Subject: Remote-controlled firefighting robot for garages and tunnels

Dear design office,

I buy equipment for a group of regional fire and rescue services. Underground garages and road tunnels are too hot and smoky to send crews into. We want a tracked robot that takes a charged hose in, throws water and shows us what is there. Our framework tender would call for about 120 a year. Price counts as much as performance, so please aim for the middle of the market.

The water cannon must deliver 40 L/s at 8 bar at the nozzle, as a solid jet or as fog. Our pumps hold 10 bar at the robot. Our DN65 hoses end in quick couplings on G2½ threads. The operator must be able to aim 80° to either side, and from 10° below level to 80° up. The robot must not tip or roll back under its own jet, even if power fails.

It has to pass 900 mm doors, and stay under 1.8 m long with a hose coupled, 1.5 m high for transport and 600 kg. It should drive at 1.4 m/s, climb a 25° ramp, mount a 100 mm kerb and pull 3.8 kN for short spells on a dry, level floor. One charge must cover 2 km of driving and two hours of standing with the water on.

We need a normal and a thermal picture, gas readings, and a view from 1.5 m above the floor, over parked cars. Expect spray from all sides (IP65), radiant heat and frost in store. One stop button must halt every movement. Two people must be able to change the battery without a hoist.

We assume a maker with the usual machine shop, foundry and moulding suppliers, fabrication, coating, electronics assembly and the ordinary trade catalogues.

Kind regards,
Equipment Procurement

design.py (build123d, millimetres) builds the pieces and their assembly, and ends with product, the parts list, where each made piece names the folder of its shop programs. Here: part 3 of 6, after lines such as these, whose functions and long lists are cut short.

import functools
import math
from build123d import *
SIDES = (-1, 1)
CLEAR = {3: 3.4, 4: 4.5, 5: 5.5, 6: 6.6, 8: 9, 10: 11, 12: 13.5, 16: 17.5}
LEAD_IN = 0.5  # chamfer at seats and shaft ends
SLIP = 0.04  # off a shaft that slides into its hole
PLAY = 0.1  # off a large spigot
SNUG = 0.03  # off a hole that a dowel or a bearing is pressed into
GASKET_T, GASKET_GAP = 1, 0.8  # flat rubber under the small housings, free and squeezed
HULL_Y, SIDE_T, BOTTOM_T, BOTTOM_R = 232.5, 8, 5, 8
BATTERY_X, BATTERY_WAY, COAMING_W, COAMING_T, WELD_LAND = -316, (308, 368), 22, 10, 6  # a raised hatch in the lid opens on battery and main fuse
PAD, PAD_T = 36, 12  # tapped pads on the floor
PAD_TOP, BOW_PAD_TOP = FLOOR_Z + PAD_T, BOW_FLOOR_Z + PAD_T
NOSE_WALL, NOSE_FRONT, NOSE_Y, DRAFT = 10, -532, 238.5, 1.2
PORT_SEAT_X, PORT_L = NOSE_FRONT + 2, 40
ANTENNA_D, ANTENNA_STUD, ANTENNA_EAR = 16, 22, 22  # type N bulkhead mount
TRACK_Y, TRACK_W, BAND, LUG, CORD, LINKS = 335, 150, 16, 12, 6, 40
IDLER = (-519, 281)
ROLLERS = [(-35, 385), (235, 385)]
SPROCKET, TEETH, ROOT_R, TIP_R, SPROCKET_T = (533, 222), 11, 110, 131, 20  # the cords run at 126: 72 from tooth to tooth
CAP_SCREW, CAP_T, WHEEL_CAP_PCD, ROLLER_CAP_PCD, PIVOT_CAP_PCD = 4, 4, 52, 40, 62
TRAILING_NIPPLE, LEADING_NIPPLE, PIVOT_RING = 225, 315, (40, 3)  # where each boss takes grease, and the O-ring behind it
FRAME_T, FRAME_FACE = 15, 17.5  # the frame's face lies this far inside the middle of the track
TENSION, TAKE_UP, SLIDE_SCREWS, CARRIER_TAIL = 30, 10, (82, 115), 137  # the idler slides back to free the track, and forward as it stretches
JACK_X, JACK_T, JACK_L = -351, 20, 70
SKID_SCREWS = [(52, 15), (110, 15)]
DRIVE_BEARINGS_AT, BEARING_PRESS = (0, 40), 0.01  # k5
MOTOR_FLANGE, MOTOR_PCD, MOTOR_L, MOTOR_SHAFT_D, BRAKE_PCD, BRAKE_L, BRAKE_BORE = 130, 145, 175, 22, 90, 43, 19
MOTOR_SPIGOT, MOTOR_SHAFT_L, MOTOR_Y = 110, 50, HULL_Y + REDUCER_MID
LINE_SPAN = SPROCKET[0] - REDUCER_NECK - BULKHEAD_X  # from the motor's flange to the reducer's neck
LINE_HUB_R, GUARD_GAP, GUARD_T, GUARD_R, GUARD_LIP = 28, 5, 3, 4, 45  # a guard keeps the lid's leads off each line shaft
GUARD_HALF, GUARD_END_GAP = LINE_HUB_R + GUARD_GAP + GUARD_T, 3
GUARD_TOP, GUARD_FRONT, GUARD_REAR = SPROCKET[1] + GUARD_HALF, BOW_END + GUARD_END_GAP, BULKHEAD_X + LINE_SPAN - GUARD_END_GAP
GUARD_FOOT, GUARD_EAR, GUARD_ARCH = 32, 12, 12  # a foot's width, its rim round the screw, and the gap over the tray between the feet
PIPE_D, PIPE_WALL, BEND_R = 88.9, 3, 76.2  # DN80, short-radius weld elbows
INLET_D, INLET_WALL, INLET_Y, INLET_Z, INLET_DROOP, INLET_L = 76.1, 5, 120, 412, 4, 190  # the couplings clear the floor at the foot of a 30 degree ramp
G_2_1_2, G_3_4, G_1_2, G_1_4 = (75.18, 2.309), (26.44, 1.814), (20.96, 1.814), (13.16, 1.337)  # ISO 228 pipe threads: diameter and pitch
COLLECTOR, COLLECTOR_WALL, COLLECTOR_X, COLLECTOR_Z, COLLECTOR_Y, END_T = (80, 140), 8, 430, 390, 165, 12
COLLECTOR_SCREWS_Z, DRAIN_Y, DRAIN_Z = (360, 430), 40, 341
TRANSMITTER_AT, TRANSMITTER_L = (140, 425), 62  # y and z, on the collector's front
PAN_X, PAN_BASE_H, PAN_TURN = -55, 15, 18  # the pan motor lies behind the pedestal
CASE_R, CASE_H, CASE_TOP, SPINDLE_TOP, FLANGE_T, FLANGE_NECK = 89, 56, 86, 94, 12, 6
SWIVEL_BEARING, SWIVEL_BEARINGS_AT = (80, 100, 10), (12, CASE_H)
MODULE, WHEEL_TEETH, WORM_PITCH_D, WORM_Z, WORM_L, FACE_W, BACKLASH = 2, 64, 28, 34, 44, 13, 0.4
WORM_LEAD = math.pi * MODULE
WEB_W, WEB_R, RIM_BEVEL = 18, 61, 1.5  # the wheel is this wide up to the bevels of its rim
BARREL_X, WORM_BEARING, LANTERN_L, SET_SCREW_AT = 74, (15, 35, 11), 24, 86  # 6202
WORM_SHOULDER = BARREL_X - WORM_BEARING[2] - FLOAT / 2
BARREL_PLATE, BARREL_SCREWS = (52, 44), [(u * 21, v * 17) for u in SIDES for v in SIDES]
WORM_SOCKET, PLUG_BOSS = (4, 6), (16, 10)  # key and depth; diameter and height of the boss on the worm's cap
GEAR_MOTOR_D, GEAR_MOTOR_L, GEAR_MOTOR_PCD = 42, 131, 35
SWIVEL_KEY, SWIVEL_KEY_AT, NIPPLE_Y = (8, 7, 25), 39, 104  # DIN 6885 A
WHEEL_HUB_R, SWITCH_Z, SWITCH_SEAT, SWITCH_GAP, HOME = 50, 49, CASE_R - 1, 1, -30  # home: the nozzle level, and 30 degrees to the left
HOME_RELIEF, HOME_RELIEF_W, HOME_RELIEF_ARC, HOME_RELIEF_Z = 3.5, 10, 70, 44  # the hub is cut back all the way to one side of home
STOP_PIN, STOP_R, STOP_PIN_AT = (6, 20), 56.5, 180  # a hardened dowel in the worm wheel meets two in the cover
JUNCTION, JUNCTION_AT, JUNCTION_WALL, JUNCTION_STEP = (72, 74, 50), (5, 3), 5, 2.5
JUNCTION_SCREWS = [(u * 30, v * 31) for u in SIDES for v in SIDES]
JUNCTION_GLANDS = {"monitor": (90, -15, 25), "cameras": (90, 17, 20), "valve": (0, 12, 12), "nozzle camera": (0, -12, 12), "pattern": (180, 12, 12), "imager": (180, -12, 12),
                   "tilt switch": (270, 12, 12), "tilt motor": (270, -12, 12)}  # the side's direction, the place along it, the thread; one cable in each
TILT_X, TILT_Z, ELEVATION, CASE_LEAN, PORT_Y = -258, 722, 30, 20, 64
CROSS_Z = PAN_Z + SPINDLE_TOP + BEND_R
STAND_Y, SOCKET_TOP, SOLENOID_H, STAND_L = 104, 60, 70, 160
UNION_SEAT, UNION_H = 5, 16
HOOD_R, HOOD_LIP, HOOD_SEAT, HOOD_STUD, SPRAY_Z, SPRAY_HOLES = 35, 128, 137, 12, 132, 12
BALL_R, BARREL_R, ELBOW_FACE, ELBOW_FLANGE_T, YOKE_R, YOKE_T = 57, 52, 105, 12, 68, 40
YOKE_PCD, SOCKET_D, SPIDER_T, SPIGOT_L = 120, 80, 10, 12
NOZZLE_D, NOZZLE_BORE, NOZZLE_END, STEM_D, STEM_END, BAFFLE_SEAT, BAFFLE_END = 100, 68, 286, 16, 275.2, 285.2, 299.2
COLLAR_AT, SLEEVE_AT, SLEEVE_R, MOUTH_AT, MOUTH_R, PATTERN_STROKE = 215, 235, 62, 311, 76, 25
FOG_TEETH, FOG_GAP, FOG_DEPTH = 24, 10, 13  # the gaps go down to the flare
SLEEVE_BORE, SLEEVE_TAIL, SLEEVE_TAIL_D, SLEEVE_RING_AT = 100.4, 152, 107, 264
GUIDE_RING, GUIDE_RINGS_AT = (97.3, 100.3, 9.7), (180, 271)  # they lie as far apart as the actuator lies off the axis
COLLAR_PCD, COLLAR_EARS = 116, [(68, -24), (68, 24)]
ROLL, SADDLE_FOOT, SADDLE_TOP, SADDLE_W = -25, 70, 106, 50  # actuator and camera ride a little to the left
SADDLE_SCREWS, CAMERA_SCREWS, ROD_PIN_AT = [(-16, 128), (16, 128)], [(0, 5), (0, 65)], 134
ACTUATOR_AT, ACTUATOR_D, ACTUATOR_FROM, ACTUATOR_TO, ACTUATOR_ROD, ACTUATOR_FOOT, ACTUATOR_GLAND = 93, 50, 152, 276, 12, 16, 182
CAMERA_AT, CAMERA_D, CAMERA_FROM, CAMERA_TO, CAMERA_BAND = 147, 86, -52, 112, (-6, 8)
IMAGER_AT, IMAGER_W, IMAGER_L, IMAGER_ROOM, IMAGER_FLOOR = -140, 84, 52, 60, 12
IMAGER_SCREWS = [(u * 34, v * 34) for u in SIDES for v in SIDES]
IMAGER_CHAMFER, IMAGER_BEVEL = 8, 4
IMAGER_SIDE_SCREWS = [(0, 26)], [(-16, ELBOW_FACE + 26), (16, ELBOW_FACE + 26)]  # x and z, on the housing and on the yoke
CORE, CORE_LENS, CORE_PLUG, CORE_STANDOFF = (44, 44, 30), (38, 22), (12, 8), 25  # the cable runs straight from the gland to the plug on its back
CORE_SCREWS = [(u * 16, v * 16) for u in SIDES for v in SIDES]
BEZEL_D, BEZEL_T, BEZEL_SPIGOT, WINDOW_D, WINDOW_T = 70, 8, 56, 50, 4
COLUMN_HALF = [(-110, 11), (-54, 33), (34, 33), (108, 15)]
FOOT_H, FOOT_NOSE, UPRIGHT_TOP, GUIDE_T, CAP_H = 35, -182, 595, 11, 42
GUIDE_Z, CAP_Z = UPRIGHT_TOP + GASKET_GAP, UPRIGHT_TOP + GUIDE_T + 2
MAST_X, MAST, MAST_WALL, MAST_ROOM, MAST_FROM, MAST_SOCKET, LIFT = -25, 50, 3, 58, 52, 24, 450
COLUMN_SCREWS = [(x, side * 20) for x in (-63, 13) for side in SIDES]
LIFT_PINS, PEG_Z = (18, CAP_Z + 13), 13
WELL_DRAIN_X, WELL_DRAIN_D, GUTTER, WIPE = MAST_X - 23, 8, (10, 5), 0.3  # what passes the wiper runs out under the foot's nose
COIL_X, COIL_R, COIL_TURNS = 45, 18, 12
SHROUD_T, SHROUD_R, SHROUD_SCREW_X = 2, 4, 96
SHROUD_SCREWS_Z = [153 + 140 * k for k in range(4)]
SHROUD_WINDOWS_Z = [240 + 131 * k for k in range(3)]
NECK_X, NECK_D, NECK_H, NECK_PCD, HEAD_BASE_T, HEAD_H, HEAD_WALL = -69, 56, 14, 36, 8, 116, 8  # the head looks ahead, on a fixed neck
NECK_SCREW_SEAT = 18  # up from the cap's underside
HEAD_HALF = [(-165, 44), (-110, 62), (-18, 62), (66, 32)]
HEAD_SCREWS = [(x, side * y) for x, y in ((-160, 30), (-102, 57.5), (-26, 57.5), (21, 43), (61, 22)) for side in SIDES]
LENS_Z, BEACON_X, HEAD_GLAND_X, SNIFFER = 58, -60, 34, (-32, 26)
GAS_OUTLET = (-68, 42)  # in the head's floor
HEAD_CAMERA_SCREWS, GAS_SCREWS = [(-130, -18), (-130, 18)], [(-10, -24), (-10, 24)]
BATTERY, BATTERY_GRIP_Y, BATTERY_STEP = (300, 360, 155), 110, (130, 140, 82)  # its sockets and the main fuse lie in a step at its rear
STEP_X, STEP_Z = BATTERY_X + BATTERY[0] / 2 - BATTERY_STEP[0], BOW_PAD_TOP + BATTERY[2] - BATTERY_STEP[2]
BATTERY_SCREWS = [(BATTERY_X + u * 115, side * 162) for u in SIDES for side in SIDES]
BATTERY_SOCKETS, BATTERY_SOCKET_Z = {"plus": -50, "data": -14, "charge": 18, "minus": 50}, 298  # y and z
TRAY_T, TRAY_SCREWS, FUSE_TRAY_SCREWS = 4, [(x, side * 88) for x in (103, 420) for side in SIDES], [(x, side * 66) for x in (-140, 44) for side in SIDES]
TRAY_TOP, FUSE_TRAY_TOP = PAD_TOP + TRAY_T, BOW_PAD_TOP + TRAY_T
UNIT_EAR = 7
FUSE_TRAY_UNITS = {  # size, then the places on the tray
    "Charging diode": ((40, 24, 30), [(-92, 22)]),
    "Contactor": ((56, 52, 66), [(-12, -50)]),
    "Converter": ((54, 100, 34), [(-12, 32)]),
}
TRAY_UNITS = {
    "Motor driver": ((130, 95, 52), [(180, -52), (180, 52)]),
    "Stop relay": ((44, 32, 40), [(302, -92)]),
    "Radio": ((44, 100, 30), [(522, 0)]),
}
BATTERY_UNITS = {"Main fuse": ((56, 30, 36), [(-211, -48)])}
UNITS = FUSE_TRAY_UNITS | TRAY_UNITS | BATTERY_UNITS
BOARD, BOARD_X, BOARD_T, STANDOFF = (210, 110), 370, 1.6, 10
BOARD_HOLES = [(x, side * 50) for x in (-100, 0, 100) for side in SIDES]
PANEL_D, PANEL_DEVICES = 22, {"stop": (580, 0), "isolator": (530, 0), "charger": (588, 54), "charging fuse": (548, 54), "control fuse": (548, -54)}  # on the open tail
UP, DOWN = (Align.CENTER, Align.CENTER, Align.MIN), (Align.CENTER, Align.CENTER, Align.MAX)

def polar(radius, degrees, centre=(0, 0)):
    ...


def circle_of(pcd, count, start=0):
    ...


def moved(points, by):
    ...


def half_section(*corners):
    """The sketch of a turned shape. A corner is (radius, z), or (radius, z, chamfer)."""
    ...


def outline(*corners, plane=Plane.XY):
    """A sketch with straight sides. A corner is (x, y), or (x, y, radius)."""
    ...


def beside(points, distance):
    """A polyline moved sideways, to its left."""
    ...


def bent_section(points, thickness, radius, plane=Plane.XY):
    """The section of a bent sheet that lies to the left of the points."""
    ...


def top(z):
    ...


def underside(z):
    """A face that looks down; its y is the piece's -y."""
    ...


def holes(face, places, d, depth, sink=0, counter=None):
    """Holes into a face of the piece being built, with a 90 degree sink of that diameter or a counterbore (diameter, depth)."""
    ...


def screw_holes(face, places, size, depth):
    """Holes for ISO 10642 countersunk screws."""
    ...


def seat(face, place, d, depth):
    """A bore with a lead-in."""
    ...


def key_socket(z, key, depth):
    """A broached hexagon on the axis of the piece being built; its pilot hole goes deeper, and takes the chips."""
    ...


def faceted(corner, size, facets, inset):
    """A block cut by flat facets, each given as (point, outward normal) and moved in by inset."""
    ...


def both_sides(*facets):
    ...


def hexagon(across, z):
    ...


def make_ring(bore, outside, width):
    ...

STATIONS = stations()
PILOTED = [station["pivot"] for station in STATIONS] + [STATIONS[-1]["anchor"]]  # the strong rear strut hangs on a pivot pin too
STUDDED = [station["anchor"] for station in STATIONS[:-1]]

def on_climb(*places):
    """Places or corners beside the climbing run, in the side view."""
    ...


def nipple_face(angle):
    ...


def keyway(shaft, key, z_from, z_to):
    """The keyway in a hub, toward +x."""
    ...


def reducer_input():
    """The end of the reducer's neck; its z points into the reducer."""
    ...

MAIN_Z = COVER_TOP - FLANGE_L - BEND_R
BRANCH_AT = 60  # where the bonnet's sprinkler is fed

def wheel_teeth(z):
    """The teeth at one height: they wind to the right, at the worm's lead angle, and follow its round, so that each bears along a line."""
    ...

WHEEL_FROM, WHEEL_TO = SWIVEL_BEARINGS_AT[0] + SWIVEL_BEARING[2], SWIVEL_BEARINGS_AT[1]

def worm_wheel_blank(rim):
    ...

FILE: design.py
def home_relief():
    """The home switch is on at one side of home and off at the other, so the controller always knows which way to turn."""
    with BuildSketch(top(HOME_RELIEF_Z)) as relief:
        with BuildLine(mode=Mode.PRIVATE) as middle:
            CenterArc((0, 0), WHEEL_HUB_R - HOME_RELIEF + HOME_RELIEF_W / 2, HOME - 5 - HOME_RELIEF_ARC, HOME_RELIEF_ARC)
        SlotArc(middle.edge(), HOME_RELIEF_W)
    return relief.sketch


def make_worm_wheel():
    with BuildPart() as rim:
        loft([wheel_teeth(WORM_Z + k * FACE_W / 4) for k in range(-2, 3)], clean=False)
        Cylinder(55, 2 * CASE_H, mode=Mode.SUBTRACT)
    with BuildPart() as wheel:
        revolve(worm_wheel_blank(56), Axis.Z)
        keyway(SWIVEL_BEARING[0], SWIVEL_KEY, WHEEL_FROM, WHEEL_TO)
        extrude(home_relief(), WHEEL_TO - HOME_RELIEF_Z, dir=(0, 0, 1), mode=Mode.SUBTRACT)
        add(rim.part)
        holes(top(WORM_Z + WEB_W / 2), [polar(STOP_R, STOP_PIN_AT)], STOP_PIN[0] - SNUG, STOP_PIN[1] / 2)
    return wheel.part


def worm_blank():
    """The motor's shaft enters the end at -z."""
    r, shoulder, end, tip = (WORM_BEARING[0] + BEARING_PRESS) / 2, WORM_SHOULDER, -BARREL_X - LANTERN_L + 4, WORM_PITCH_D / 2 + MODULE
    return half_section((4, end), (r, end, LEAD_IN), (r, -shoulder), (10, -shoulder), (10, -WORM_L / 2, 1), (tip, -WORM_L / 2), (tip, WORM_L / 2), (10, WORM_L / 2, 1), (10, shoulder), (r, shoulder), (r, BARREL_X - 0.5, LEAD_IN),
                        (0, BARREL_X - 0.5), (0, end + 21), (4, end + 21))


def set_screw_face():
    return Plane((-8, 0, -SET_SCREW_AT), x_dir=(0, 1, 0), z_dir=(-1, 0, 0))


def make_worm():
    """One start, right hand, with a hardened and polished thread; it locks itself. A key in its free end winds it by hand."""
    root, out, slope = WORM_PITCH_D / 2 - 1.25 * MODULE, WORM_PITCH_D / 2 + MODULE + 0.5, math.tan(math.radians(20))
    half = lambda r: WORM_LEAD / 4 + (r - WORM_PITCH_D / 2) * slope
    with BuildPart() as turn:
        sweep(half_section((root, -half(root)), (out, -half(out)), (out, half(out)), (root, half(root))), Helix(WORM_LEAD, WORM_LEAD, WORM_PITCH_D / 2), is_frenet=True)
    with BuildPart() as worm:
        revolve(worm_blank(), Axis.Z)
        for k in range(-5, 5):
            with Locations((0, 0, k * WORM_LEAD)):
                add(turn.part, mode=Mode.SUBTRACT)
        holes(set_screw_face(), [(0, 0)], 4, 6)
        key_socket(BARREL_X - 0.5, *WORM_SOCKET)
    return worm.part


def barrel_plate():
    with BuildSketch() as plate:
        RectangleRounded(*BARREL_PLATE, 4)
    return plate.sketch


def lantern_side():
    """Where the key reaches the worm's set screw, through a plugged hole."""
    return Plane((-BARREL_PLATE[0] / 2, 0, SET_SCREW_AT - BARREL_X), x_dir=(0, 1, 0), z_dir=(-1, 0, 0))


def make_motor_lantern():
    with BuildPart() as lantern:
        extrude(barrel_plate(), LANTERN_L)
        seat(top(LANTERN_L), (0, 0), 25, LANTERN_L)
        holes(top(LANTERN_L), BARREL_SCREWS, CLEAR[4], LANTERN_L)
        screw_holes(underside(0), circle_of(GEAR_MOTOR_PCD, 4, 45), 4, LANTERN_L)
        holes(lantern_side(), [(0, 0)], 6, 15)
    return lantern.part


def make_worm_cap():
    """With its plug out, a key reaches the worm's socket through the boss."""
    with BuildPart() as cap:
        extrude(barrel_plate(), 6)
        Cylinder(PLUG_BOSS[0] / 2, PLUG_BOSS[1], align=UP)
        holes(top(PLUG_BOSS[1]), [(0, 0)], 6, PLUG_BOSS[1])
        holes(underside(0), [(0, 0)], 26, 2)
        holes(top(6), BARREL_SCREWS, CLEAR[4], 6)
    return cap.part


def make_gear_motor():
    """Its front face is z = 0 and its shaft points to +z."""
    r = GEAR_MOTOR_D / 2
    with BuildPart() as motor:
        revolve(half_section((4.1, 2.5), (12.48, 2.5), (12.48, 0), (r, 0, 0.4), (r, -49), (r - 0.5, -49), (r - 0.5, -50), (r, -50), (r, 14 - GEAR_MOTOR_L), (r - 2, 14 - GEAR_MOTOR_L), (r - 2, -GEAR_MOTOR_L, 2), (7, -GEAR_MOTOR_L),
                             (7, -GEAR_MOTOR_L - 12, 2), (0, -GEAR_MOTOR_L - 12), (0, -14), (6.1, -14), (6.1, -9.9), (4.1, -9.9)), Axis.Z)
        holes(top(0), circle_of(GEAR_MOTOR_PCD, 4, 45), 4, 8)
    return motor.part


def make_gear_motor_shaft():
    with BuildPart() as shaft:
        revolve(half_section((0, -13.9), (6, -13.9), (6, -10), (3.98, -10), (3.98, 22, 0.4), (0, 22)), Axis.Z)
        with Locations((-7, 0, 6)):
            Box(8, 8, 16, align=UP, mode=Mode.SUBTRACT)
    return shaft.part


SWITCH_FACE = WHEEL_HUB_R + SWITCH_GAP - SWITCH_SEAT


def make_home_switch():
    with BuildPart() as switch:
        revolve(half_section((0, SWITCH_FACE), (4, SWITCH_FACE), (4, 14), (2.5, 14), (2.5, 20), (0, 20)), Axis.Z)
    return switch.part


def junction_side(angle):
    return Plane((*polar(JUNCTION[angle // 90 % 2] / 2, angle, JUNCTION_AT), 28), x_dir=(*polar(1, angle - 90), 0), z_dir=(*polar(1, angle), 0))


def junction_outline():
    with BuildSketch() as shape:
        with Locations(JUNCTION_AT):
            RectangleRounded(*JUNCTION[:2], 8)
    return shape.sketch


def junction_room(z):
    width, height, _ = JUNCTION
    with BuildSketch(top(z)) as room:
        with Locations(JUNCTION_AT):
            Rectangle(width - 2 * JUNCTION_WALL, 48)
            Rectangle(48, height - 2 * JUNCTION_WALL)
        fillet([v for v in room.vertices() if abs(v.X - JUNCTION_AT[0]) + abs(v.Y - JUNCTION_AT[1]) > 50], 5.5)
    return room.sketch


def make_junction_box():
    """It closes the tilt worm's barrel, and the nozzle's cables meet in it."""
    _, height, depth = JUNCTION
    with BuildPart() as box:
        extrude(junction_outline(), depth)
        extrude(junction_room(depth), 6 - depth, mode=Mode.SUBTRACT)
        with Locations((-BARREL_PLATE[0] / 2, 0, 0)):
            Box(20, 2 * height, JUNCTION_STEP, align=(Align.MAX, Align.CENTER, Align.MIN), mode=Mode.SUBTRACT)  # clears the round of the gear case
        holes(underside(0), [(0, 0)], 26, 2)
        holes(top(6), BARREL_SCREWS, CLEAR[4], 6)
        holes(top(depth), moved(JUNCTION_SCREWS, JUNCTION_AT), 4, 13)
        for angle, u, thread in JUNCTION_GLANDS.values():
            holes(junction_side(angle), [(u, 0)], thread, 14)
    return box.part


def flat_gasket(outside, opening, screws, size=4):
    with BuildPart() as gasket:
        extrude(outside, GASKET_T)
        extrude(opening, GASKET_T, mode=Mode.SUBTRACT)
        holes(top(GASKET_T), screws, CLEAR[size], GASKET_T)
    return gasket.part


def make_junction_gasket():
    return flat_gasket(junction_outline(), junction_room(0), moved(JUNCTION_SCREWS, JUNCTION_AT))


def make_junction_lid():
    with BuildPart() as lid:
        extrude(junction_outline(), CAP_T)
        screw_holes(top(CAP_T), moved(JUNCTION_SCREWS, JUNCTION_AT), 4, CAP_T)
    return lid.part


# ---------------------------------------------------------------- nozzle and what rides on it


def make_valve_union():
    """Male G1/2 below; its G3/4 nut turns freely and draws the valve onto a flat seal, so the valve itself is never turned."""
    thread, nut = G_1_2[0] / 2, G_3_4[0] / 2
    with BuildPart() as union:
        extrude(hexagon(32, 0), UNION_H - 1)
        revolve(half_section((0, -13), (thread, -13), (thread, 0), (0, 0)), Axis.Z)
        revolve(half_section((0, -13), (7, -13), (7, UNION_SEAT), (nut, UNION_SEAT), (nut, UNION_H), (0, UNION_H)), Axis.Z, mode=Mode.SUBTRACT)
    return union.part


def make_solenoid_valve():
    """Male G3/4 with a flat face below, female G1/2 above; the coil's can stands at +x."""
    thread, spigot = G_1_2[0] / 2, G_3_4[0] / 2
    with BuildPart() as valve:
        revolve(half_section((7, UNION_SEAT), (spigot, UNION_SEAT), (spigot, UNION_H), (27, UNION_H, 1), (27, SOLENOID_H, 1), (thread, SOLENOID_H), (thread, SOLENOID_H - 16), (7, SOLENOID_H - 16)), Axis.Z)
        with Locations(Plane.YZ.offset(20)):
            with Locations((0, UNION_H + 11)):
                Cylinder(10, 70, align=UP)
        with Locations((104, 0, -6)):
            Cylinder(25, 50, align=UP)
        fillet(valve.edges().filter_by(GeomType.CIRCLE).filter_by(lambda e: abs(e.radius - 25) < 0.01), 5)
        with Locations((104, 0, 33)):
            add(make_ring(48, 52, 1.5), mode=Mode.SUBTRACT)  # seam of the can's lid
    return valve.part


def make_stand_pipe():
    """Its jets strike the cone inside the hood."""
    thread, end = G_1_2[0] / 2, HOOD_SEAT + HOOD_STUD
    with BuildPart() as stand:
        revolve(half_section((7, -14), (thread, -14, 1), (thread, -3), (thread - 1.4, -3), (thread - 1.4, 0), (26, 0, 1), (26, HOOD_SEAT, LEAD_IN), (6.8, HOOD_SEAT), (6.8, HOOD_SEAT + 3), (8, HOOD_SEAT + 3),
                             (8, end, 1), (0, end), (0, SPRAY_Z + 1.5), (7, SPRAY_Z + 1.5)), Axis.Z)
        for k in range(SPRAY_HOLES):
            angle = 360 * k / SPRAY_HOLES
            holes(Plane((*polar(26, angle), SPRAY_Z), z_dir=(*polar(1, angle), 0)), [(0, 0)], 2, 21)
    return stand.part


def make_spray_hood():
    """Its cone spreads the jets into a sheet and turns it 50 degrees down: a curtain 800 across where it meets deck and tracks."""
    with BuildPart() as hood:
        revolve(half_section((0, HOOD_SEAT), (26.5, HOOD_SEAT), (HOOD_R - 1, HOOD_LIP), (HOOD_R, HOOD_LIP), (HOOD_R, STAND_L, 3), (0, STAND_L)), Axis.Z)
        holes(underside(HOOD_SEAT), [(0, 0)], 16, HOOD_STUD + 5)
    return hood.part


def elbow_body(grow):
    """The ball with its barrel and flange; grow lengthens both ends."""
    flange, face = ELBOW_FACE - ELBOW_FLANGE_T, ELBOW_FACE + grow
    with BuildPart(mode=Mode.PRIVATE) as body:
        Sphere(BALL_R, rotation=(0, 0, -90))
        revolve(half_section((0, 0), (BARREL_R, 0), (BARREL_R, flange - 8), (YOKE_R, flange), (YOKE_R, face), (0, face)), Axis.Z)
        with Locations(Plane.XZ):
            Cylinder(45, PORT_Y + grow, align=DOWN)
    return body.part


def elbow_room(past):
    with BuildPart(mode=Mode.PRIVATE) as room:
        Sphere(BALL_R - 9, rotation=(0, 0, -90))
        Cylinder(36, ELBOW_FACE + past, align=UP)
        with Locations(Plane.XZ):
            Cylinder(38, PORT_Y + past, align=DOWN)
    return room.part


def make_outlet_elbow():
    with BuildPart() as elbow:
        add(elbow_body(0))
        add(elbow_room(1), mode=Mode.SUBTRACT)
        seat(top(ELBOW_FACE), (0, 0), SOCKET_D, SPIGOT_L + SPIDER_T)
        holes(top(ELBOW_FACE), circle_of(YOKE_PCD, 4, 45 + ROLL), 6, 20)
    return elbow.part


def make_spider():
    """Its three spokes hold the stem in the stream."""
    with BuildPart() as spider:
        Cylinder(SOCKET_D / 2 - 0.15, SPIDER_T, align=UP)
        with BuildSketch() as windows:
            Circle(NOZZLE_BORE / 2)
            Circle(10, mode=Mode.SUBTRACT)
            with PolarLocations(0, 3, 60):
                Rectangle(50, 8, align=(Align.MIN, Align.CENTER), mode=Mode.SUBTRACT)
            fillet(windows.vertices(), 2)
        extrude(amount=SPIDER_T, mode=Mode.SUBTRACT)
        holes(top(SPIDER_T), [(0, 0)], CLEAR[8], SPIDER_T)
    return spider.part


def nozzle_grooves():
    """Floor diameter and ends of the grooves for the 95 x 3 O-ring and the two guide rings."""
    return [(95.2, SLEEVE_RING_AT - 2, SLEEVE_RING_AT + 2), *[(GUIDE_RING[0], z, z + GUIDE_RING[2] + 0.1) for z in GUIDE_RINGS_AT]]


def make_nozzle_body():
    start, spigot, r, bore = ELBOW_FACE - SPIGOT_L, (SOCKET_D - PLAY) / 2, (NOZZLE_D - PLAY) / 2, NOZZLE_BORE / 2
    with BuildPart() as body:
        revolve(half_section((bore, start), (spigot, start, 1), (spigot, start + 4), (37.6, start + 4), (37.6, start + 8), (spigot, start + 8), (spigot, ELBOW_FACE), (54, ELBOW_FACE), (54, ELBOW_FACE + 6), (r, ELBOW_FACE + 6),
                             (r, NOZZLE_END, 1), (bore + 14, NOZZLE_END), (bore, NOZZLE_END - 8)), Axis.Z)
        for floor, low, high in nozzle_grooves():
            with Locations((0, 0, low)):
                add(make_ring(floor, SLEEVE_BORE, high - low), mode=Mode.SUBTRACT)
    return body.part

def make_baffle_stem():
    start = ELBOW_FACE - SPIGOT_L
    with BuildPart() as stem:
        revolve(half_section((0, start), (STEM_D / 2, start, LEAD_IN), (STEM_D / 2, STEM_END, LEAD_IN), (0, STEM_END)), Axis.Z)
        holes(top(STEM_END), [(0, 0)], 8, 22)
        holes(underside(start), [(0, 0)], 8, 22)
    return stem.part


def make_baffle():
    with BuildPart() as baffle:
        revolve(half_section((STEM_D / 2 + 0.05, STEM_END - 4), (12, STEM_END - 4), (44, STEM_END + 14.5), (44, BAFFLE_END, 1), (7, BAFFLE_END), (7, BAFFLE_SEAT), (CLEAR[8] / 2, BAFFLE_SEAT), (CLEAR[8] / 2, STEM_END), (STEM_D / 2 + 0.05, STEM_END)), Axis.Z)
    return baffle.part


def make_pattern_sleeve():
    """Drawn back, its 120 degree flare and teeth make fog; slid forward, its bore makes a solid jet. Its tail covers the rear guide ring over the whole stroke."""
    bore, tail, rim, flare = SLEEVE_BORE / 2, SLEEVE_TAIL_D / 2, MOUTH_R - 8, NOZZLE_END + 2
    with BuildPart() as sleeve:
        revolve(half_section((bore, SLEEVE_TAIL, 1), (tail, SLEEVE_TAIL, LEAD_IN), (tail, SLEEVE_AT), (SLEEVE_R, SLEEVE_AT), (SLEEVE_R, 272), (MOUTH_R, MOUTH_AT - 7), (MOUTH_R, MOUTH_AT), (rim, MOUTH_AT),
                             (rim, flare + (rim - bore) / math.tan(math.radians(60))), (bore, flare)), Axis.Z)
        with Locations((0, 0, MOUTH_AT)):
            with PolarLocations(MOUTH_R - 4, FOG_TEETH):
                Box(14, FOG_GAP, FOG_DEPTH, align=DOWN, mode=Mode.SUBTRACT)
        holes(underside(SLEEVE_AT), circle_of(COLLAR_PCD, 3, 60), 4, 14)
    return sleeve.part


def make_sleeve_collar():
    height = SLEEVE_AT - COLLAR_AT
    with BuildPart() as collar:
        with BuildSketch() as blank:
            Circle(SLEEVE_R + 1)
            add(outline((40, -36), (75, -31, 6), (75, 31, 6), (40, 36)))
            fillet([v for v in blank.vertices() if abs(math.hypot(v.X, v.Y) - SLEEVE_R - 1) < 0.01 and v.X > 0], 10)
            with Locations((ACTUATOR_AT, 0)):
                Circle(ACTUATOR_D / 2 + 0.5, mode=Mode.SUBTRACT)
            Circle((SLEEVE_TAIL_D + 0.5) / 2, mode=Mode.SUBTRACT)
        extrude(amount=height)
        holes(top(height), circle_of(COLLAR_PCD, 3, 60), CLEAR[4], height)
        holes(top(height), COLLAR_EARS, 5, height)
    return collar.part


def make_pattern_actuator():
    """Its foot is screwed to the collar, and its rod points back to the saddle."""
    with BuildPart() as actuator:
        with Locations((ACTUATOR_AT, 0, ACTUATOR_FROM)):
            Cylinder(ACTUATOR_D / 2, ACTUATOR_TO - ACTUATOR_FROM, align=UP)
        fillet(actuator.edges().group_by(Axis.Z)[-1], 7)
        with Locations((ACTUATOR_AT, 0, ACTUATOR_TO - 16)):
            add(make_ring(ACTUATOR_D - 2, ACTUATOR_D + 2, 1.2), mode=Mode.SUBTRACT)  # seam of the end cap
        extrude(outline((62, -31, 5), (ACTUATOR_AT, -22), (ACTUATOR_AT, 22), (62, 31, 5), plane=top(COLLAR_AT)), -ACTUATOR_FOOT)
        with Locations(Plane((ACTUATOR_AT - 6, -20, ACTUATOR_GLAND), z_dir=(0, -1, 0))):
            Cylinder(8, 22, align=UP)  # cable gland
        holes(top(COLLAR_AT), COLLAR_EARS, CLEAR[5], ACTUATOR_FOOT)
        holes(top(ACTUATOR_FROM + 50), [(ACTUATOR_AT, 0)], 20.1, 8 + PATTERN_STROKE)
        holes(top(ACTUATOR_FROM + 50), [(ACTUATOR_AT, 0)], ACTUATOR_ROD + 0.1, 50)
    return actuator.part


def make_pattern_rod():
    with BuildPart() as rod:
        r = (ACTUATOR_ROD - SLIP) / 2
        revolve(half_section((0, ROD_PIN_AT - 8), (r, ROD_PIN_AT - 8, 1), (r, ACTUATOR_FROM + 42), (10, ACTUATOR_FROM + 42), (10, ACTUATOR_FROM + 50), (0, ACTUATOR_FROM + 50)), Axis.Z)
        holes(Plane.YZ.offset(10), [(0, ROD_PIN_AT)], 5.1, 20)
    return rod.part


def imager_outline(z):
    with BuildSketch(top(z)) as shape:
        Rectangle(IMAGER_W, IMAGER_W)
        chamfer(shape.vertices(), IMAGER_CHAMFER)
    return shape.sketch


def imager_side_holes(places):
    """Blind holes in both cheeks for the screws that take a heat shield."""
    for face in imager_cheeks():
        holes(face, [(x * face.x_dir.X, z) for x, z in places], 3, 9)


def imager_cheeks():
    return [Plane((0, side * IMAGER_W / 2, 0), x_dir=(-side, 0, 0), z_dir=(0, side, 0)) for side in SIDES]


def imager_room(z):
    with BuildSketch(top(z)) as shape:
        RectangleRounded(IMAGER_ROOM, IMAGER_ROOM, 9)
    return shape.sketch


def saddle_seat():
    """The flat on top of the yoke; its x runs across the jet and its y along it."""
    return Plane((*polar(SADDLE_FOOT, ROLL), 0), x_dir=(*polar(1, ROLL + 90), 0), z_dir=(*polar(1, ROLL), 0))


def make_yoke():
    """It clamps the nozzle body to the elbow, carries the saddle, and is the back of the imager's housing."""
    face, imager = ELBOW_FACE + YOKE_T, (IMAGER_AT, 0)
    with BuildPart() as yoke:
        with BuildSketch(top(ELBOW_FACE)) as blank:
            Circle(YOKE_R)
            Rectangle(SADDLE_FOOT, SADDLE_W, rotation=ROLL, align=(Align.MIN, Align.CENTER))
            Rectangle(IMAGER_W / 2 - IMAGER_AT, IMAGER_W, align=(Align.MAX, Align.CENTER))
            chamfer(blank.vertices().group_by(Axis.X)[0], IMAGER_CHAMFER)
            fillet([v for v in blank.vertices() if abs(abs(v.Y) - IMAGER_W / 2) < 0.01 and -YOKE_R < v.X < 0], 20)
            fillet([v for v in blank.vertices() if v.X > 0 and abs(math.hypot(v.X, v.Y) - YOKE_R) < 0.01 and abs(v.Y) > 1], 9)
        extrude(amount=YOKE_T)
        seat(top(face), (0, 0), NOZZLE_D, YOKE_T)
        holes(underside(ELBOW_FACE), [(0, 0)], 108.5, 6)
        holes(top(face), circle_of(YOKE_PCD, 4, 45 + ROLL), CLEAR[6], YOKE_T, counter=(11, 10))
        extrude(Pos(*imager) * imager_room(face), IMAGER_FLOOR - YOKE_T, mode=Mode.SUBTRACT)
        holes(top(face), moved(IMAGER_SCREWS, imager), CLEAR[4], YOKE_T)
        holes(top(face), moved(CORE_SCREWS, imager), CLEAR[3], YOKE_T)
        holes(top(face), [imager], 16, YOKE_T)
        holes(saddle_seat(), SADDLE_SCREWS, 6, 15)
        imager_side_holes(moved(IMAGER_SIDE_SCREWS[1], imager))
    return yoke.part


def make_imager_gasket():
    return flat_gasket(imager_outline(0), imager_room(0), IMAGER_SCREWS)


def make_imager_housing():
    with BuildPart() as housing:
        extrude(imager_outline(0), IMAGER_L)
        chamfer(housing.edges().group_by(Axis.Z)[-1], IMAGER_BEVEL)
        extrude(imager_room(0), IMAGER_L - 8, mode=Mode.SUBTRACT)
        seat(top(IMAGER_L), (0, 0), BEZEL_SPIGOT, 8)
        holes(underside(0), IMAGER_SCREWS, 4, 15)
        imager_side_holes(IMAGER_SIDE_SCREWS[0])
    return housing.part


def make_imager_core():
    with BuildPart() as core:
        Box(*CORE, align=UP)
        with Locations((0, 0, CORE[2])):
            Cylinder(CORE_LENS[0] / 2, CORE_LENS[1], align=UP)
        Cylinder(CORE_PLUG[0] / 2, CORE_PLUG[1], align=DOWN)
        holes(underside(0), CORE_SCREWS, 3, 7)
    return core.part


def make_bezel():
    with BuildPart() as bezel:
        r = (BEZEL_SPIGOT - PLAY) / 2
        revolve(half_section((WINDOW_D / 2 + 0.1, -5), (r, -5, LEAD_IN), (r, 0), (BEZEL_D / 2, 0), (BEZEL_D / 2, BEZEL_T, 2), (23, BEZEL_T, 1.5), (23, WINDOW_T), (WINDOW_D / 2 + 0.1, WINDOW_T)), Axis.Z)
    return bezel.part


def make_window():
    with BuildPart() as window:
        Cylinder(WINDOW_D / 2, WINDOW_T, align=UP)
    return window.part


def make_camera_saddle():
    """z rises from the yoke's flat; y runs along the jet."""
    height, front = SADDLE_TOP - SADDLE_FOOT, ELBOW_FACE + YOKE_T
    with BuildPart() as saddle:
        extrude(outline((-SADDLE_W / 2, -12, 10), (SADDLE_W / 2, -12, 10), (SADDLE_W / 2, front, 3), (-SADDLE_W / 2, front, 3)), height)
        holes(top(height), SADDLE_SCREWS, CLEAR[6], height, counter=(11, 11))
        holes(underside(0), [(x, -y) for x, y in CAMERA_SCREWS], CLEAR[6], height, counter=(11, 14))
        holes(Plane.XZ.offset(-front + 22), [(0, ACTUATOR_AT - SADDLE_FOOT)], ACTUATOR_ROD, 22)
        holes(top(height), [(0, ROD_PIN_AT)], 5 - SNUG, height)
    return saddle.part


def make_nozzle_camera():
    """A raised band lies ahead of the seam of its rear cap."""
    r, (seam, band) = CAMERA_D / 2, CAMERA_BAND
    with BuildPart() as camera:
        revolve(half_section((0, CAMERA_FROM - 22), (9, CAMERA_FROM - 22, 2), (9, CAMERA_FROM), (r, CAMERA_FROM, 3), (r, seam - 2), (r - 1, seam - 2), (r - 1, seam), (r + 1.5, seam, LEAD_IN), (r + 1.5, band, LEAD_IN), (r, band),
                             (r, CAMERA_TO, 3), (WINDOW_D / 2 + 0.1, CAMERA_TO, 1), (WINDOW_D / 2 + 0.1, CAMERA_TO - WINDOW_T - 2), (0, CAMERA_TO - WINDOW_T - 2)), Axis.Z)
        foot = Plane((SADDLE_TOP - CAMERA_AT, 0, 0), x_dir=(0, -1, 0), z_dir=(-1, 0, 0))
        split(bisect_by=foot, keep=Keep.BOTTOM)
        holes(foot, CAMERA_SCREWS, 6, 11)
    return camera.part


def nose_fitting(thread):
    """Lamp, camera or range sensor in a threaded barrel; its glass looks along +z."""
    with BuildPart() as fitting:
        r = thread / 2
        revolve(half_section((0, -PORT_L), (r - 2, -PORT_L), (r - 2, -14), (r, -14), (r, 0), (r + 3, 0), (r + 3, 4, 1), (r - 1, 4), (r - 1, 2.5), (0, 2.5)), Axis.Z)
    return fitting.part


# ---------------------------------------------------------------- camera column


def mirrored_outline(half, radius, z=0):
    return outline(*[(x, -y, radius) for x, y in half], *[(x, y, radius) for x, y in half[::-1]], plane=top(z))


def square_at_mast(size, radius, z):
    with BuildSketch(top(z)) as square:
        with Locations((MAST_X, 0)):
            RectangleRounded(size, size, radius)
    return square.sketch


def shroud_screw_face(side):
    """Where the rear facet of the upright takes the shroud's screws."""
    (x0, y0), (x1, y1) = COLUMN_HALF[2:]
    way = Vector(x1 - x0, side * (y1 - y0)).normalized()
    return Plane((SHROUD_SCREW_X, side * (y0 + (y1 - y0) * (SHROUD_SCREW_X - x0) / (x1 - x0)), 0), x_dir=(0, 0, 1), z_dir=(-side * way.Y, side * way.X, 0))


def make_column_foot():
    with BuildPart() as foot:
        extrude(mirrored_outline([(FOOT_NOSE, 22), (-82, 22), *COLUMN_HALF[1:]], 6), FOOT_H)
        face = top(FOOT_H)
        holes(face, COLUMN_SCREWS, CLEAR[6], FOOT_H)
        holes(face, [(MAST_X, 0)], 20, FOOT_H)
        holes(face, [(COIL_X, 0)], 18, FOOT_H)
        holes(face, [(WELL_DRAIN_X, 0)], WELL_DRAIN_D, FOOT_H)
        with BuildSketch():
            SlotCenterPoint((FOOT_NOSE, 0), (WELL_DRAIN_X, 0), GUTTER[0])
        extrude(amount=GUTTER[1], mode=Mode.SUBTRACT)
        holes(Plane.XZ.offset(COLUMN_HALF[1][1]), [(MAST_X, LIFT_PINS[0])], 8 - SNUG, 2 * COLUMN_HALF[1][1])
    return foot.part


def upright_section():
    """An extrusion with three chambers, for the mast, for the coiled cable and to save metal, and four solid ribs for screws."""
    with BuildSketch() as section:
        add(mirrored_outline(COLUMN_HALF, 6))
        add(square_at_mast(MAST_ROOM, 3, 0), mode=Mode.SUBTRACT)
        add(mirrored_outline([(-105, 8.5), (-71, 22), (-71, 12), (-58, 12)], 2), mode=Mode.SUBTRACT)
        add(mirrored_outline([(8, 12), (21, 12), (21, 29), (33.5, 29), (104, 12)], 2), mode=Mode.SUBTRACT)
    return section.sketch


def make_upright():
    with BuildPart() as upright:
        extrude(upright_section(), UPRIGHT_TOP - FOOT_H)
        holes(top(UPRIGHT_TOP - FOOT_H), COLUMN_SCREWS, 6, 20)
        holes(underside(0), COLUMN_SCREWS, 6, 20)
        for side in SIDES:
            holes(shroud_screw_face(side), [(z - FOOT_H, 0) for z in SHROUD_SCREWS_Z], 4, 6)
    return upright.part


def shroud_profile():
    """The outer face of the left shroud, front to rear."""
    return beside([(x, -y) for x, y in COLUMN_HALF], -SHROUD_T)


def make_left_shroud():
    high = CAP_Z - 1
    with BuildPart() as shroud:
        extrude(bent_section(shroud_profile(), SHROUD_T, SHROUD_R), high)
        front, first = [Vector(*p, 0) for p in shroud_profile()[:2]]
        way = (first - front).normalized()
        cheek = Plane(front, x_dir=way, z_dir=way.cross(Vector(0, 0, 1)))
        extrude(outline((-1, -1), (33, -1), (33, high - 115), (16, high), (-1, high), plane=cheek), -SHROUD_T, mode=Mode.SUBTRACT)  # the front edge flares at the top
        for z in SHROUD_WINDOWS_Z:
            extrude(outline((-28, z - 25), (16, z - 3), (16, z + 25), (-28, z + 3), plane=Plane.XZ), 40, mode=Mode.SUBTRACT)
        holes(shroud_screw_face(-1).offset(SHROUD_T), [(z, 0) for z in SHROUD_SCREWS_Z], CLEAR[4], SHROUD_T)
    return shroud.part


def make_right_shroud():
    with BuildPart() as shroud:
        add(mirror(make_left_shroud(), Plane.XZ, mode=Mode.PRIVATE))
    return shroud.part


def make_upper_guide():
    with BuildPart() as guide:
        extrude(mirrored_outline(COLUMN_HALF, 6), GUIDE_T)
        extrude(square_at_mast(MAST + 0.4, 4.5, 0), GUIDE_T, mode=Mode.SUBTRACT)
        screw_holes(top(GUIDE_T), COLUMN_SCREWS, 6, GUIDE_T)
        holes(top(GUIDE_T), [(COIL_X, 0)], 2 * COIL_R + 10, GUIDE_T)
    return guide.part


def make_mast_wiper():
    """The upper guide clamps it, and its edge presses on the mast."""
    with BuildPart() as wiper:
        add(flat_gasket(mirrored_outline(COLUMN_HALF, 6), square_at_mast(MAST - 2 * WIPE, MAST_WALL + 2 - WIPE, 0), COLUMN_SCREWS, 6))
        holes(top(GASKET_T), [(COIL_X, 0)], 2 * COIL_R + 10, GASKET_T)
    return wiper.part


def make_lower_guide():
    """A shoe in the mast's foot, where the tips of two screws peg it."""
    with BuildPart() as guide:
        extrude(square_at_mast(MAST_ROOM - 0.5, 4, 0), -15)
        extrude(square_at_mast(MAST - 2 * MAST_WALL - 0.3, 2, 0), 25)
        holes(top(25), [(MAST_X, 0)], 38, 40)
        holes(Plane.XZ.offset(MAST / 2), [(MAST_X, PEG_Z)], 3.2, MAST)
    return guide.part


def make_mast():
    length = CAP_Z + MAST_SOCKET - MAST_FROM
    with BuildPart() as mast:
        with BuildSketch():
            RectangleRounded(MAST, MAST, MAST_WALL + 2)
            RectangleRounded(MAST - 2 * MAST_WALL, MAST - 2 * MAST_WALL, 2, mode=Mode.SUBTRACT)
        extrude(amount=length)
        holes(Plane.XZ.offset(MAST / 2), [(0, LIFT_PINS[1] - MAST_FROM)], 8.1, MAST)
        holes(Plane.XZ.offset(MAST / 2), [(0, PEG_Z)], 3, MAST)
    return mast.part


def make_column_cap():
    with BuildPart() as cap:
        extrude(mirrored_outline([(-114, 13), (-54, 36), (34, 36), (116, 16)], 6), CAP_H)
        extrude(square_at_mast(MAST + 0.3, 5.1, 0), MAST_SOCKET, mode=Mode.SUBTRACT)
        holes(underside(0), moved(circle_of(NECK_PCD, 4, 45), (NECK_X, 0)), CLEAR[5], CAP_H, counter=(10, NECK_SCREW_SEAT))
        holes(top(CAP_H), [(HEAD_GLAND_X, 0)], 14, CAP_H)
        holes(Plane.XZ.offset(36), [(MAST_X, LIFT_PINS[1] - CAP_Z)], 8 - SNUG, 72)
    return cap.part


def make_lift_tube():
    """Tubular screw actuator with its motor in line; z as in the column."""
    with BuildPart() as tube:
        revolve(half_section((0, LIFT_PINS[0] - 12), (9.95, LIFT_PINS[0] - 12, 1), (9.95, FOOT_H + 1), (18, FOOT_H + 1), (18, UPRIGHT_TOP, 2), (10.05, UPRIGHT_TOP), (10.05, 130 + LIFT), (14.05, 130 + LIFT), (14.05, 118), (0, 118)), Axis.Z)
        holes(Plane.XZ.offset(10), [(0, LIFT_PINS[0])], 8.1, 20)
    return tube.part


def make_lift_rod():
    with BuildPart() as rod:
        revolve(half_section((0, 118), (14, 118), (14, 130), (10, 130), (10, LIFT_PINS[1] + 10, 2), (0, LIFT_PINS[1] + 10)), Axis.Z)
        holes(Plane.XZ.offset(10), [(0, LIFT_PINS[1])], 8.1, 20)
    return rod.part


def make_head_neck():
    with BuildPart() as neck:
        revolve(half_section((10, 0), (NECK_D / 2, 0, LEAD_IN), (NECK_D / 2, NECK_H, LEAD_IN), (10, NECK_H)), Axis.Z)
        holes(top(NECK_H), circle_of(NECK_PCD, 4, 45), CLEAR[5], NECK_H)
    return neck.part


def make_head_base():
    with BuildPart() as base:
        extrude(mirrored_outline(HEAD_HALF, 2), -HEAD_BASE_T)
        holes(top(0), moved(circle_of(NECK_PCD, 4, 45), (NECK_X, 0)), 5, HEAD_BASE_T)
        holes(top(0), [GAS_OUTLET], 10, HEAD_BASE_T)
        screw_holes(underside(-HEAD_BASE_T), HEAD_SCREWS + HEAD_CAMERA_SCREWS + GAS_SCREWS, 4, HEAD_BASE_T)
        holes(top(0), [(HEAD_GLAND_X, 0)], 16, HEAD_BASE_T)
    return base.part


def make_head_gasket():
    outside = mirrored_outline(HEAD_HALF, 2)
    return flat_gasket(outside, offset(outside, -12, mode=Mode.PRIVATE), HEAD_SCREWS)


def head_body(inset):
    """Eight flat sides with a chamfered roof."""
    lean, facets = math.tan(math.radians(DRAFT)), [((0, 0, HEAD_H), (0, 0, 1))]
    corners = [(HEAD_HALF[0][0], -HEAD_HALF[0][1]), *HEAD_HALF, (HEAD_HALF[-1][0], -HEAD_HALF[-1][1])]
    for a, b in zip(corners, corners[1:]):
        way = (Vector(b) - Vector(a)).normalized()
        pair = [((*a, 0), (-way.Y, way.X, lean)), ((*a, HEAD_H - (14 if way.Y > 0.9 else 25)), (-way.Y, way.X, 1))]
        facets += pair if abs(way.Y) > 0.9 else both_sides(*pair)
    return faceted((-200, -100, -inset), (300, 200, 200), facets, inset)


@functools.cache
def head_casting():
    with BuildPart(mode=Mode.PRIVATE) as casting:
        add(head_body(0))
        add(head_body(HEAD_WALL), mode=Mode.SUBTRACT)
    return casting.part


def head_front():
    """The spot-faced front; its x points to the robot's left."""
    return Plane((HEAD_HALF[0][0] + 3.5, 0, LENS_Z), x_dir=(0, -1, 0), z_dir=(-1, 0, 0))


def make_head_housing():
    with BuildPart() as housing:
        add(head_casting())
        holes(head_front().offset(4), [(0, 0)], BEZEL_SPIGOT, 14, counter=(BEZEL_D + 1, 4))
        holes(head_front().offset(4), [(-SNIFFER[0], SNIFFER[1] - LENS_Z)], 10, 14, counter=(16, 4))
        holes(top(HEAD_H), [(BEACON_X, 0)], 12, HEAD_WALL)
        holes(underside(0), HEAD_SCREWS, 4, 12)
    return housing.part


def make_head_camera():
    with BuildPart() as camera:
        with Locations((-112, 0, 0)):
            Box(50, 56, LENS_Z + 26, align=UP)
        with Locations(Plane.YZ.offset(-137)):
            with Locations((0, LENS_Z)):
                Cylinder(21, 14, align=DOWN)
        holes(underside(0), HEAD_CAMERA_SCREWS, 4, 9)
    return camera.part


def make_gas_module():
    with BuildPart() as module:
        with Locations((-12, 0, 0)):
            Box(52, 64, 70, align=UP)
        fillet(module.edges().filter_by(Axis.Z), 5)
        holes(underside(0), GAS_SCREWS, 4, 9)
    return module.part


def make_beacon():
    with BuildPart() as beacon:
        revolve(half_section((0, -14), (6, -14), (6, 0), (11, 0), (11, 3), (7, 7), (0, 8)), Axis.Z)
    return beacon.part


def make_sniffer():
    with BuildPart() as inlet:
        revolve(half_section((2, -12), (5, -12), (5, 0), (7.5, 0), (7.5, 7, 2), (2, 7)), Axis.Z)
    return inlet.part


def whip(length, coils):
    """An antenna with its loading coils; its stud takes the nut, and then the cable's plug."""
    swellings = [corner for z in coils for corner in ((2.2, z), (5.5, z + 3), (5.5, z + 40), (2.2, z + 43))]
    with BuildPart() as antenna:
        revolve(half_section((0, -ANTENNA_STUD), (ANTENNA_D / 2, -ANTENNA_STUD, LEAD_IN), (ANTENNA_D / 2, 0), (11, 0), (11, 34, 3), (2.2, 34), *swellings, (1.5, length), (0, length)), Axis.Z)
    return antenna.part


# ---------------------------------------------------------------- electrics


def make_battery():
    """13 cells in series with their management board, in a flameproof steel box with sunk feet, and two sunk grips for hands or hooks."""
    length, width, height = BATTERY
    feet, grips = moved(BATTERY_SCREWS, (-BATTERY_X, 0)), [(0, side * BATTERY_GRIP_Y) for side in SIDES]
    with BuildPart() as battery:
        Box(length, width, height, align=UP)
        fillet(battery.edges().filter_by(Axis.Z), 6)
        with Locations(*[(*foot, 5) for foot in feet]):
            Box(PAD, PAD + 2, height, align=UP, mode=Mode.SUBTRACT)
        holes(top(5), feet, CLEAR[8], 5)
        with Locations(*[(*grip, height) for grip in grips]):
            Box(110, 60, 36, align=DOWN, mode=Mode.SUBTRACT)
        with Locations(*[(*grip, height - 7) for grip in grips]):
            Cylinder(6, 112, rotation=(0, 90, 0))
        with Locations((length / 2, 0, height)):
            Box(*BATTERY_STEP, align=(Align.MAX, Align.CENTER, Align.MAX), mode=Mode.SUBTRACT)
        with Locations(Plane.YZ.offset(STEP_X - BATTERY_X)):
            with Locations(*[(y, BATTERY_SOCKET_Z - BOW_PAD_TOP) for y in BATTERY_SOCKETS.values()]):
                Cylinder(10, 16, align=UP)
        holes(battery_step(), screws_of(BATTERY_UNITS), 4, 8)
    return battery.part


def battery_step():
    """The floor of the step; its x and y are the robot's."""
    return Plane((-BATTERY_X, 0, STEP_Z - BOW_PAD_TOP))


def unit_screws(name):
    return [(side * (UNITS[name][0][0] / 2 + UNIT_EAR), 0) for side in SIDES]


def screws_of(units):
    return [place for name, (_, places) in units.items() for at in places for place in moved(unit_screws(name), at)]


def boxed_unit(name, fins=0):
    """A bought box with two ears, and a row of terminals on top."""
    length, width, height = UNITS[name][0]
    with BuildPart() as unit:
        Box(length, width, height - 8, align=UP)
        fillet(unit.edges().filter_by(Axis.Z), 3)
        Box(length + 4 * UNIT_EAR, min(width - 8, 40), 3, align=UP)
        holes(top(3), unit_screws(name), CLEAR[4], 3)
        with Locations((0, 0, height - 8)):
            Box(16, width - 8, 8, align=UP)
            if fins:
                with GridLocations(length / 2 + 8, (width - 10) / (fins - 1), 2, fins):
                    Box(length / 2 - 20, 2.5, 6, align=UP)
    return unit.part


def tray_plate(half, screws, units):
    with BuildPart() as tray:
        extrude(mirrored_outline(half, 8), TRAY_T)
        holes(top(TRAY_T), screws, CLEAR[8], TRAY_T)
        holes(top(TRAY_T), screws_of(units), 4, TRAY_T)
    return tray.part


def make_fuse_tray():
    return tray_plate([(-149, 84), (58, 84)], FUSE_TRAY_SCREWS, FUSE_TRAY_UNITS)


def make_tray():
    with BuildPart() as tray:
        add(tray_plate([(90, 112), (340, 112), (438, 97), (438, 62), (562, 62)], TRAY_SCREWS, TRAY_UNITS))
        holes(top(TRAY_T), moved(BOARD_HOLES, (BOARD_X, 0)), 3, TRAY_T)
    return tray.part


def guard_profile():
    """The upper face of the right guard, from its lip to its feet."""
    outer, inner, foot = MOTOR_Y + GUARD_HALF, MOTOR_Y - GUARD_HALF, TRAY_TOP + GUARD_T
    return [(outer, GUARD_TOP - GUARD_LIP), (outer, GUARD_TOP), (inner, GUARD_TOP), (inner, foot), (TRAY_SCREWS[-1][1] - GUARD_EAR, foot)]


def make_right_shaft_guard():
    """The slack of the lid's leads lies on it. The tray's screws clamp its two feet; the rear one reaches past the reducer's neck."""
    (screw_x, screw_y), wall = TRAY_SCREWS[-1], MOTOR_Y - GUARD_HALF
    with BuildPart() as guard:
        extrude(bent_section(guard_profile(), GUARD_T, GUARD_R, Plane.YZ.offset(GUARD_FRONT)), GUARD_REAR - GUARD_FRONT)
        with Locations(((GUARD_FRONT + GUARD_REAR) / 2, wall, TRAY_TOP)):
            Box(GUARD_REAR - GUARD_FRONT - 2 * GUARD_FOOT, wall, GUARD_ARCH, align=UP, mode=Mode.SUBTRACT)
        fillet(guard.edges(Select.LAST).filter_by(Axis.Y).group_by(Axis.Z)[-1], GUARD_R)
        with BuildSketch(top(TRAY_TOP)):
            with Locations((screw_x, screw_y)):
                RectangleRounded(2 * GUARD_EAR, 2 * GUARD_EAR, GUARD_R)
        extrude(amount=GUARD_T)
        holes(top(TRAY_TOP + GUARD_T), TRAY_SCREWS[1::2], CLEAR[8], GUARD_T)
    return guard.part


def make_left_shaft_guard():
    with BuildPart() as guard:
        add(mirror(make_right_shaft_guard(), Plane.XZ, mode=Mode.PRIVATE))
    return guard.part


def make_control_board():
    with BuildPart() as board:
        Box(*BOARD, BOARD_T, align=UP)
        holes(top(BOARD_T), BOARD_HOLES, 3.2, BOARD_T)
    return board.part


def panel_device(collar_h, depth):
    with BuildPart() as device:
        revolve(half_section((0, -depth), (10, -depth), (10, -14), (PANEL_D / 2, -14), (PANEL_D / 2, 0), (15, 0), (15, collar_h, 1.2), (0, collar_h)), Axis.Z)
    return device.part


def make_stop_head():
    with BuildPart() as head:
        revolve(half_section((0, 11), (9, 11), (9, 20), (20, 20, 1), (20, 32), (12, 39), (0, 39)), Axis.Z)
    return head.part


def make_isolator_key():
    with BuildPart() as key:
        revolve(half_section((0, 11), (8, 11), (8, 26), (0, 26)), Axis.Z)
        with Locations((0, 0, 18)):
            Box(9, 44, 16, align=UP)
    return key.part


# ---------------------------------------------------------------- places

OVER = Rot(180, 0, 0)


def flat(place, y=0):
    """For a piece that is drawn in the side view."""
    return Pos(place[0], y, place[1]) * Rot(90, 0, 0)


def outboard(side, place, y=TRACK_Y):
    """Its z points away from the robot's middle, and its y up."""
    return Pos(place[0], side * y, place[1]) * Rot(0, 0, 90 + 90 * side) * Rot(90, 0, 0)


def frame(origin, x, z):
    return Plane(origin, x_dir=x, z_dir=z).location


def each(frames, places=((0, 0),), z=0):
    return [base * Pos(*place, z) for base in frames for place in places]


def both_faces(frames):
    """The outer face of each, then its inner one."""
    return [base * turn for base in frames for turn in (Location(), OVER)]


WORLD = [Location()]
ARMS = [(side, station) for side in SIDES for station in STATIONS]
PIVOTS = [outboard(side, station["pivot"]) for side, station in ARMS]
STRUTS = [flat(station["anchor"], side * TRACK_Y) * Rot(0, 0, station["angle"]) for side, station in ARMS]
NIPPLES = [flat(station["pivot"], side * TRACK_Y) * nipple_face(TRAILING_NIPPLE if k % 4 else LEADING_NIPPLE).location for k, (side, station) in enumerate(ARMS)]
SKID_FIXINGS = [outboard(side, place) for side in SIDES for place in on_climb(*SKID_SCREWS)]
ROAD_HUBS = [outboard(side, station["wheel"]) for side, station in ARMS]
IDLER_HUBS = [outboard(side, IDLER) for side in SIDES]
HUBS = ROAD_HUBS + IDLER_HUBS
ROLLER_HUBS = [outboard(side, roller) for side in SIDES for roller in ROLLERS]
PILOTS, ANCHORS = [[outboard(side, place) for side in SIDES for place in places] for places in (PILOTED, STUDDED)]
FRONT_STRUTS, REAR_STRUTS = [strut for k, strut in enumerate(STRUTS) if k % 4 < 3], STRUTS[3::4]
CLAMPS = [outboard(side, (IDLER[0] + x, IDLER[1]), TRACK_Y + FRAME_FACE) for side in SIDES for x in SLIDE_SCREWS]
JACKS = [frame((JACK_X, side * TRACK_Y, IDLER[1]), (0, 0, 1), (1, 0, 0)) for side in SIDES]
DRIVES = [Pos(SPROCKET[0], side * HULL_Y, SPROCKET[1]) * Rot(-90 * side, 0, 0) for side in SIDES]
PINIONS = [drive * reducer_input().location * Rot(0, 0, 90 * side) for side, drive in zip(SIDES, DRIVES)]
MOTORS = each(PINIONS, z=-LINE_SPAN)
BRAKES = [motor * underside(-MOTOR_L).location for motor in MOTORS]

INLETS = [frame((COLLECTOR_X + COLLECTOR[0] / 2, side * INLET_Y, INLET_Z), (0, 1, 0), (polar(1, -INLET_DROOP)[0], 0, polar(1, -INLET_DROOP)[1])) for side in SIDES]
DRAIN = frame((COLLECTOR_X + COLLECTOR[0] / 2, DRAIN_Y, DRAIN_Z), (0, 1, 0), (1, 0, 0))
TRANSMITTER = frame((COLLECTOR_X - COLLECTOR[0] / 2, *TRANSMITTER_AT), (0, 1, 0), (-1, 0, 0))
MAIN = frame((PAN_X + BEND_R, 0, MAIN_Z), (0, 1, 0), (1, 0, 0))
BRANCHES = [frame((PAN_X + BEND_R + BRANCH_AT, 0, MAIN_Z), (-1, 0, 0), (0, 1, 0)), Pos(PAN_X, STAND_Y, CROSS_Z)]
SOLENOID = BRANCHES[1] * Pos(0, 0, SOCKET_TOP + 8)
LINK_WAY = Vector(TILT_X - PAN_X, 0, TILT_Z - CROSS_Z).normalized()
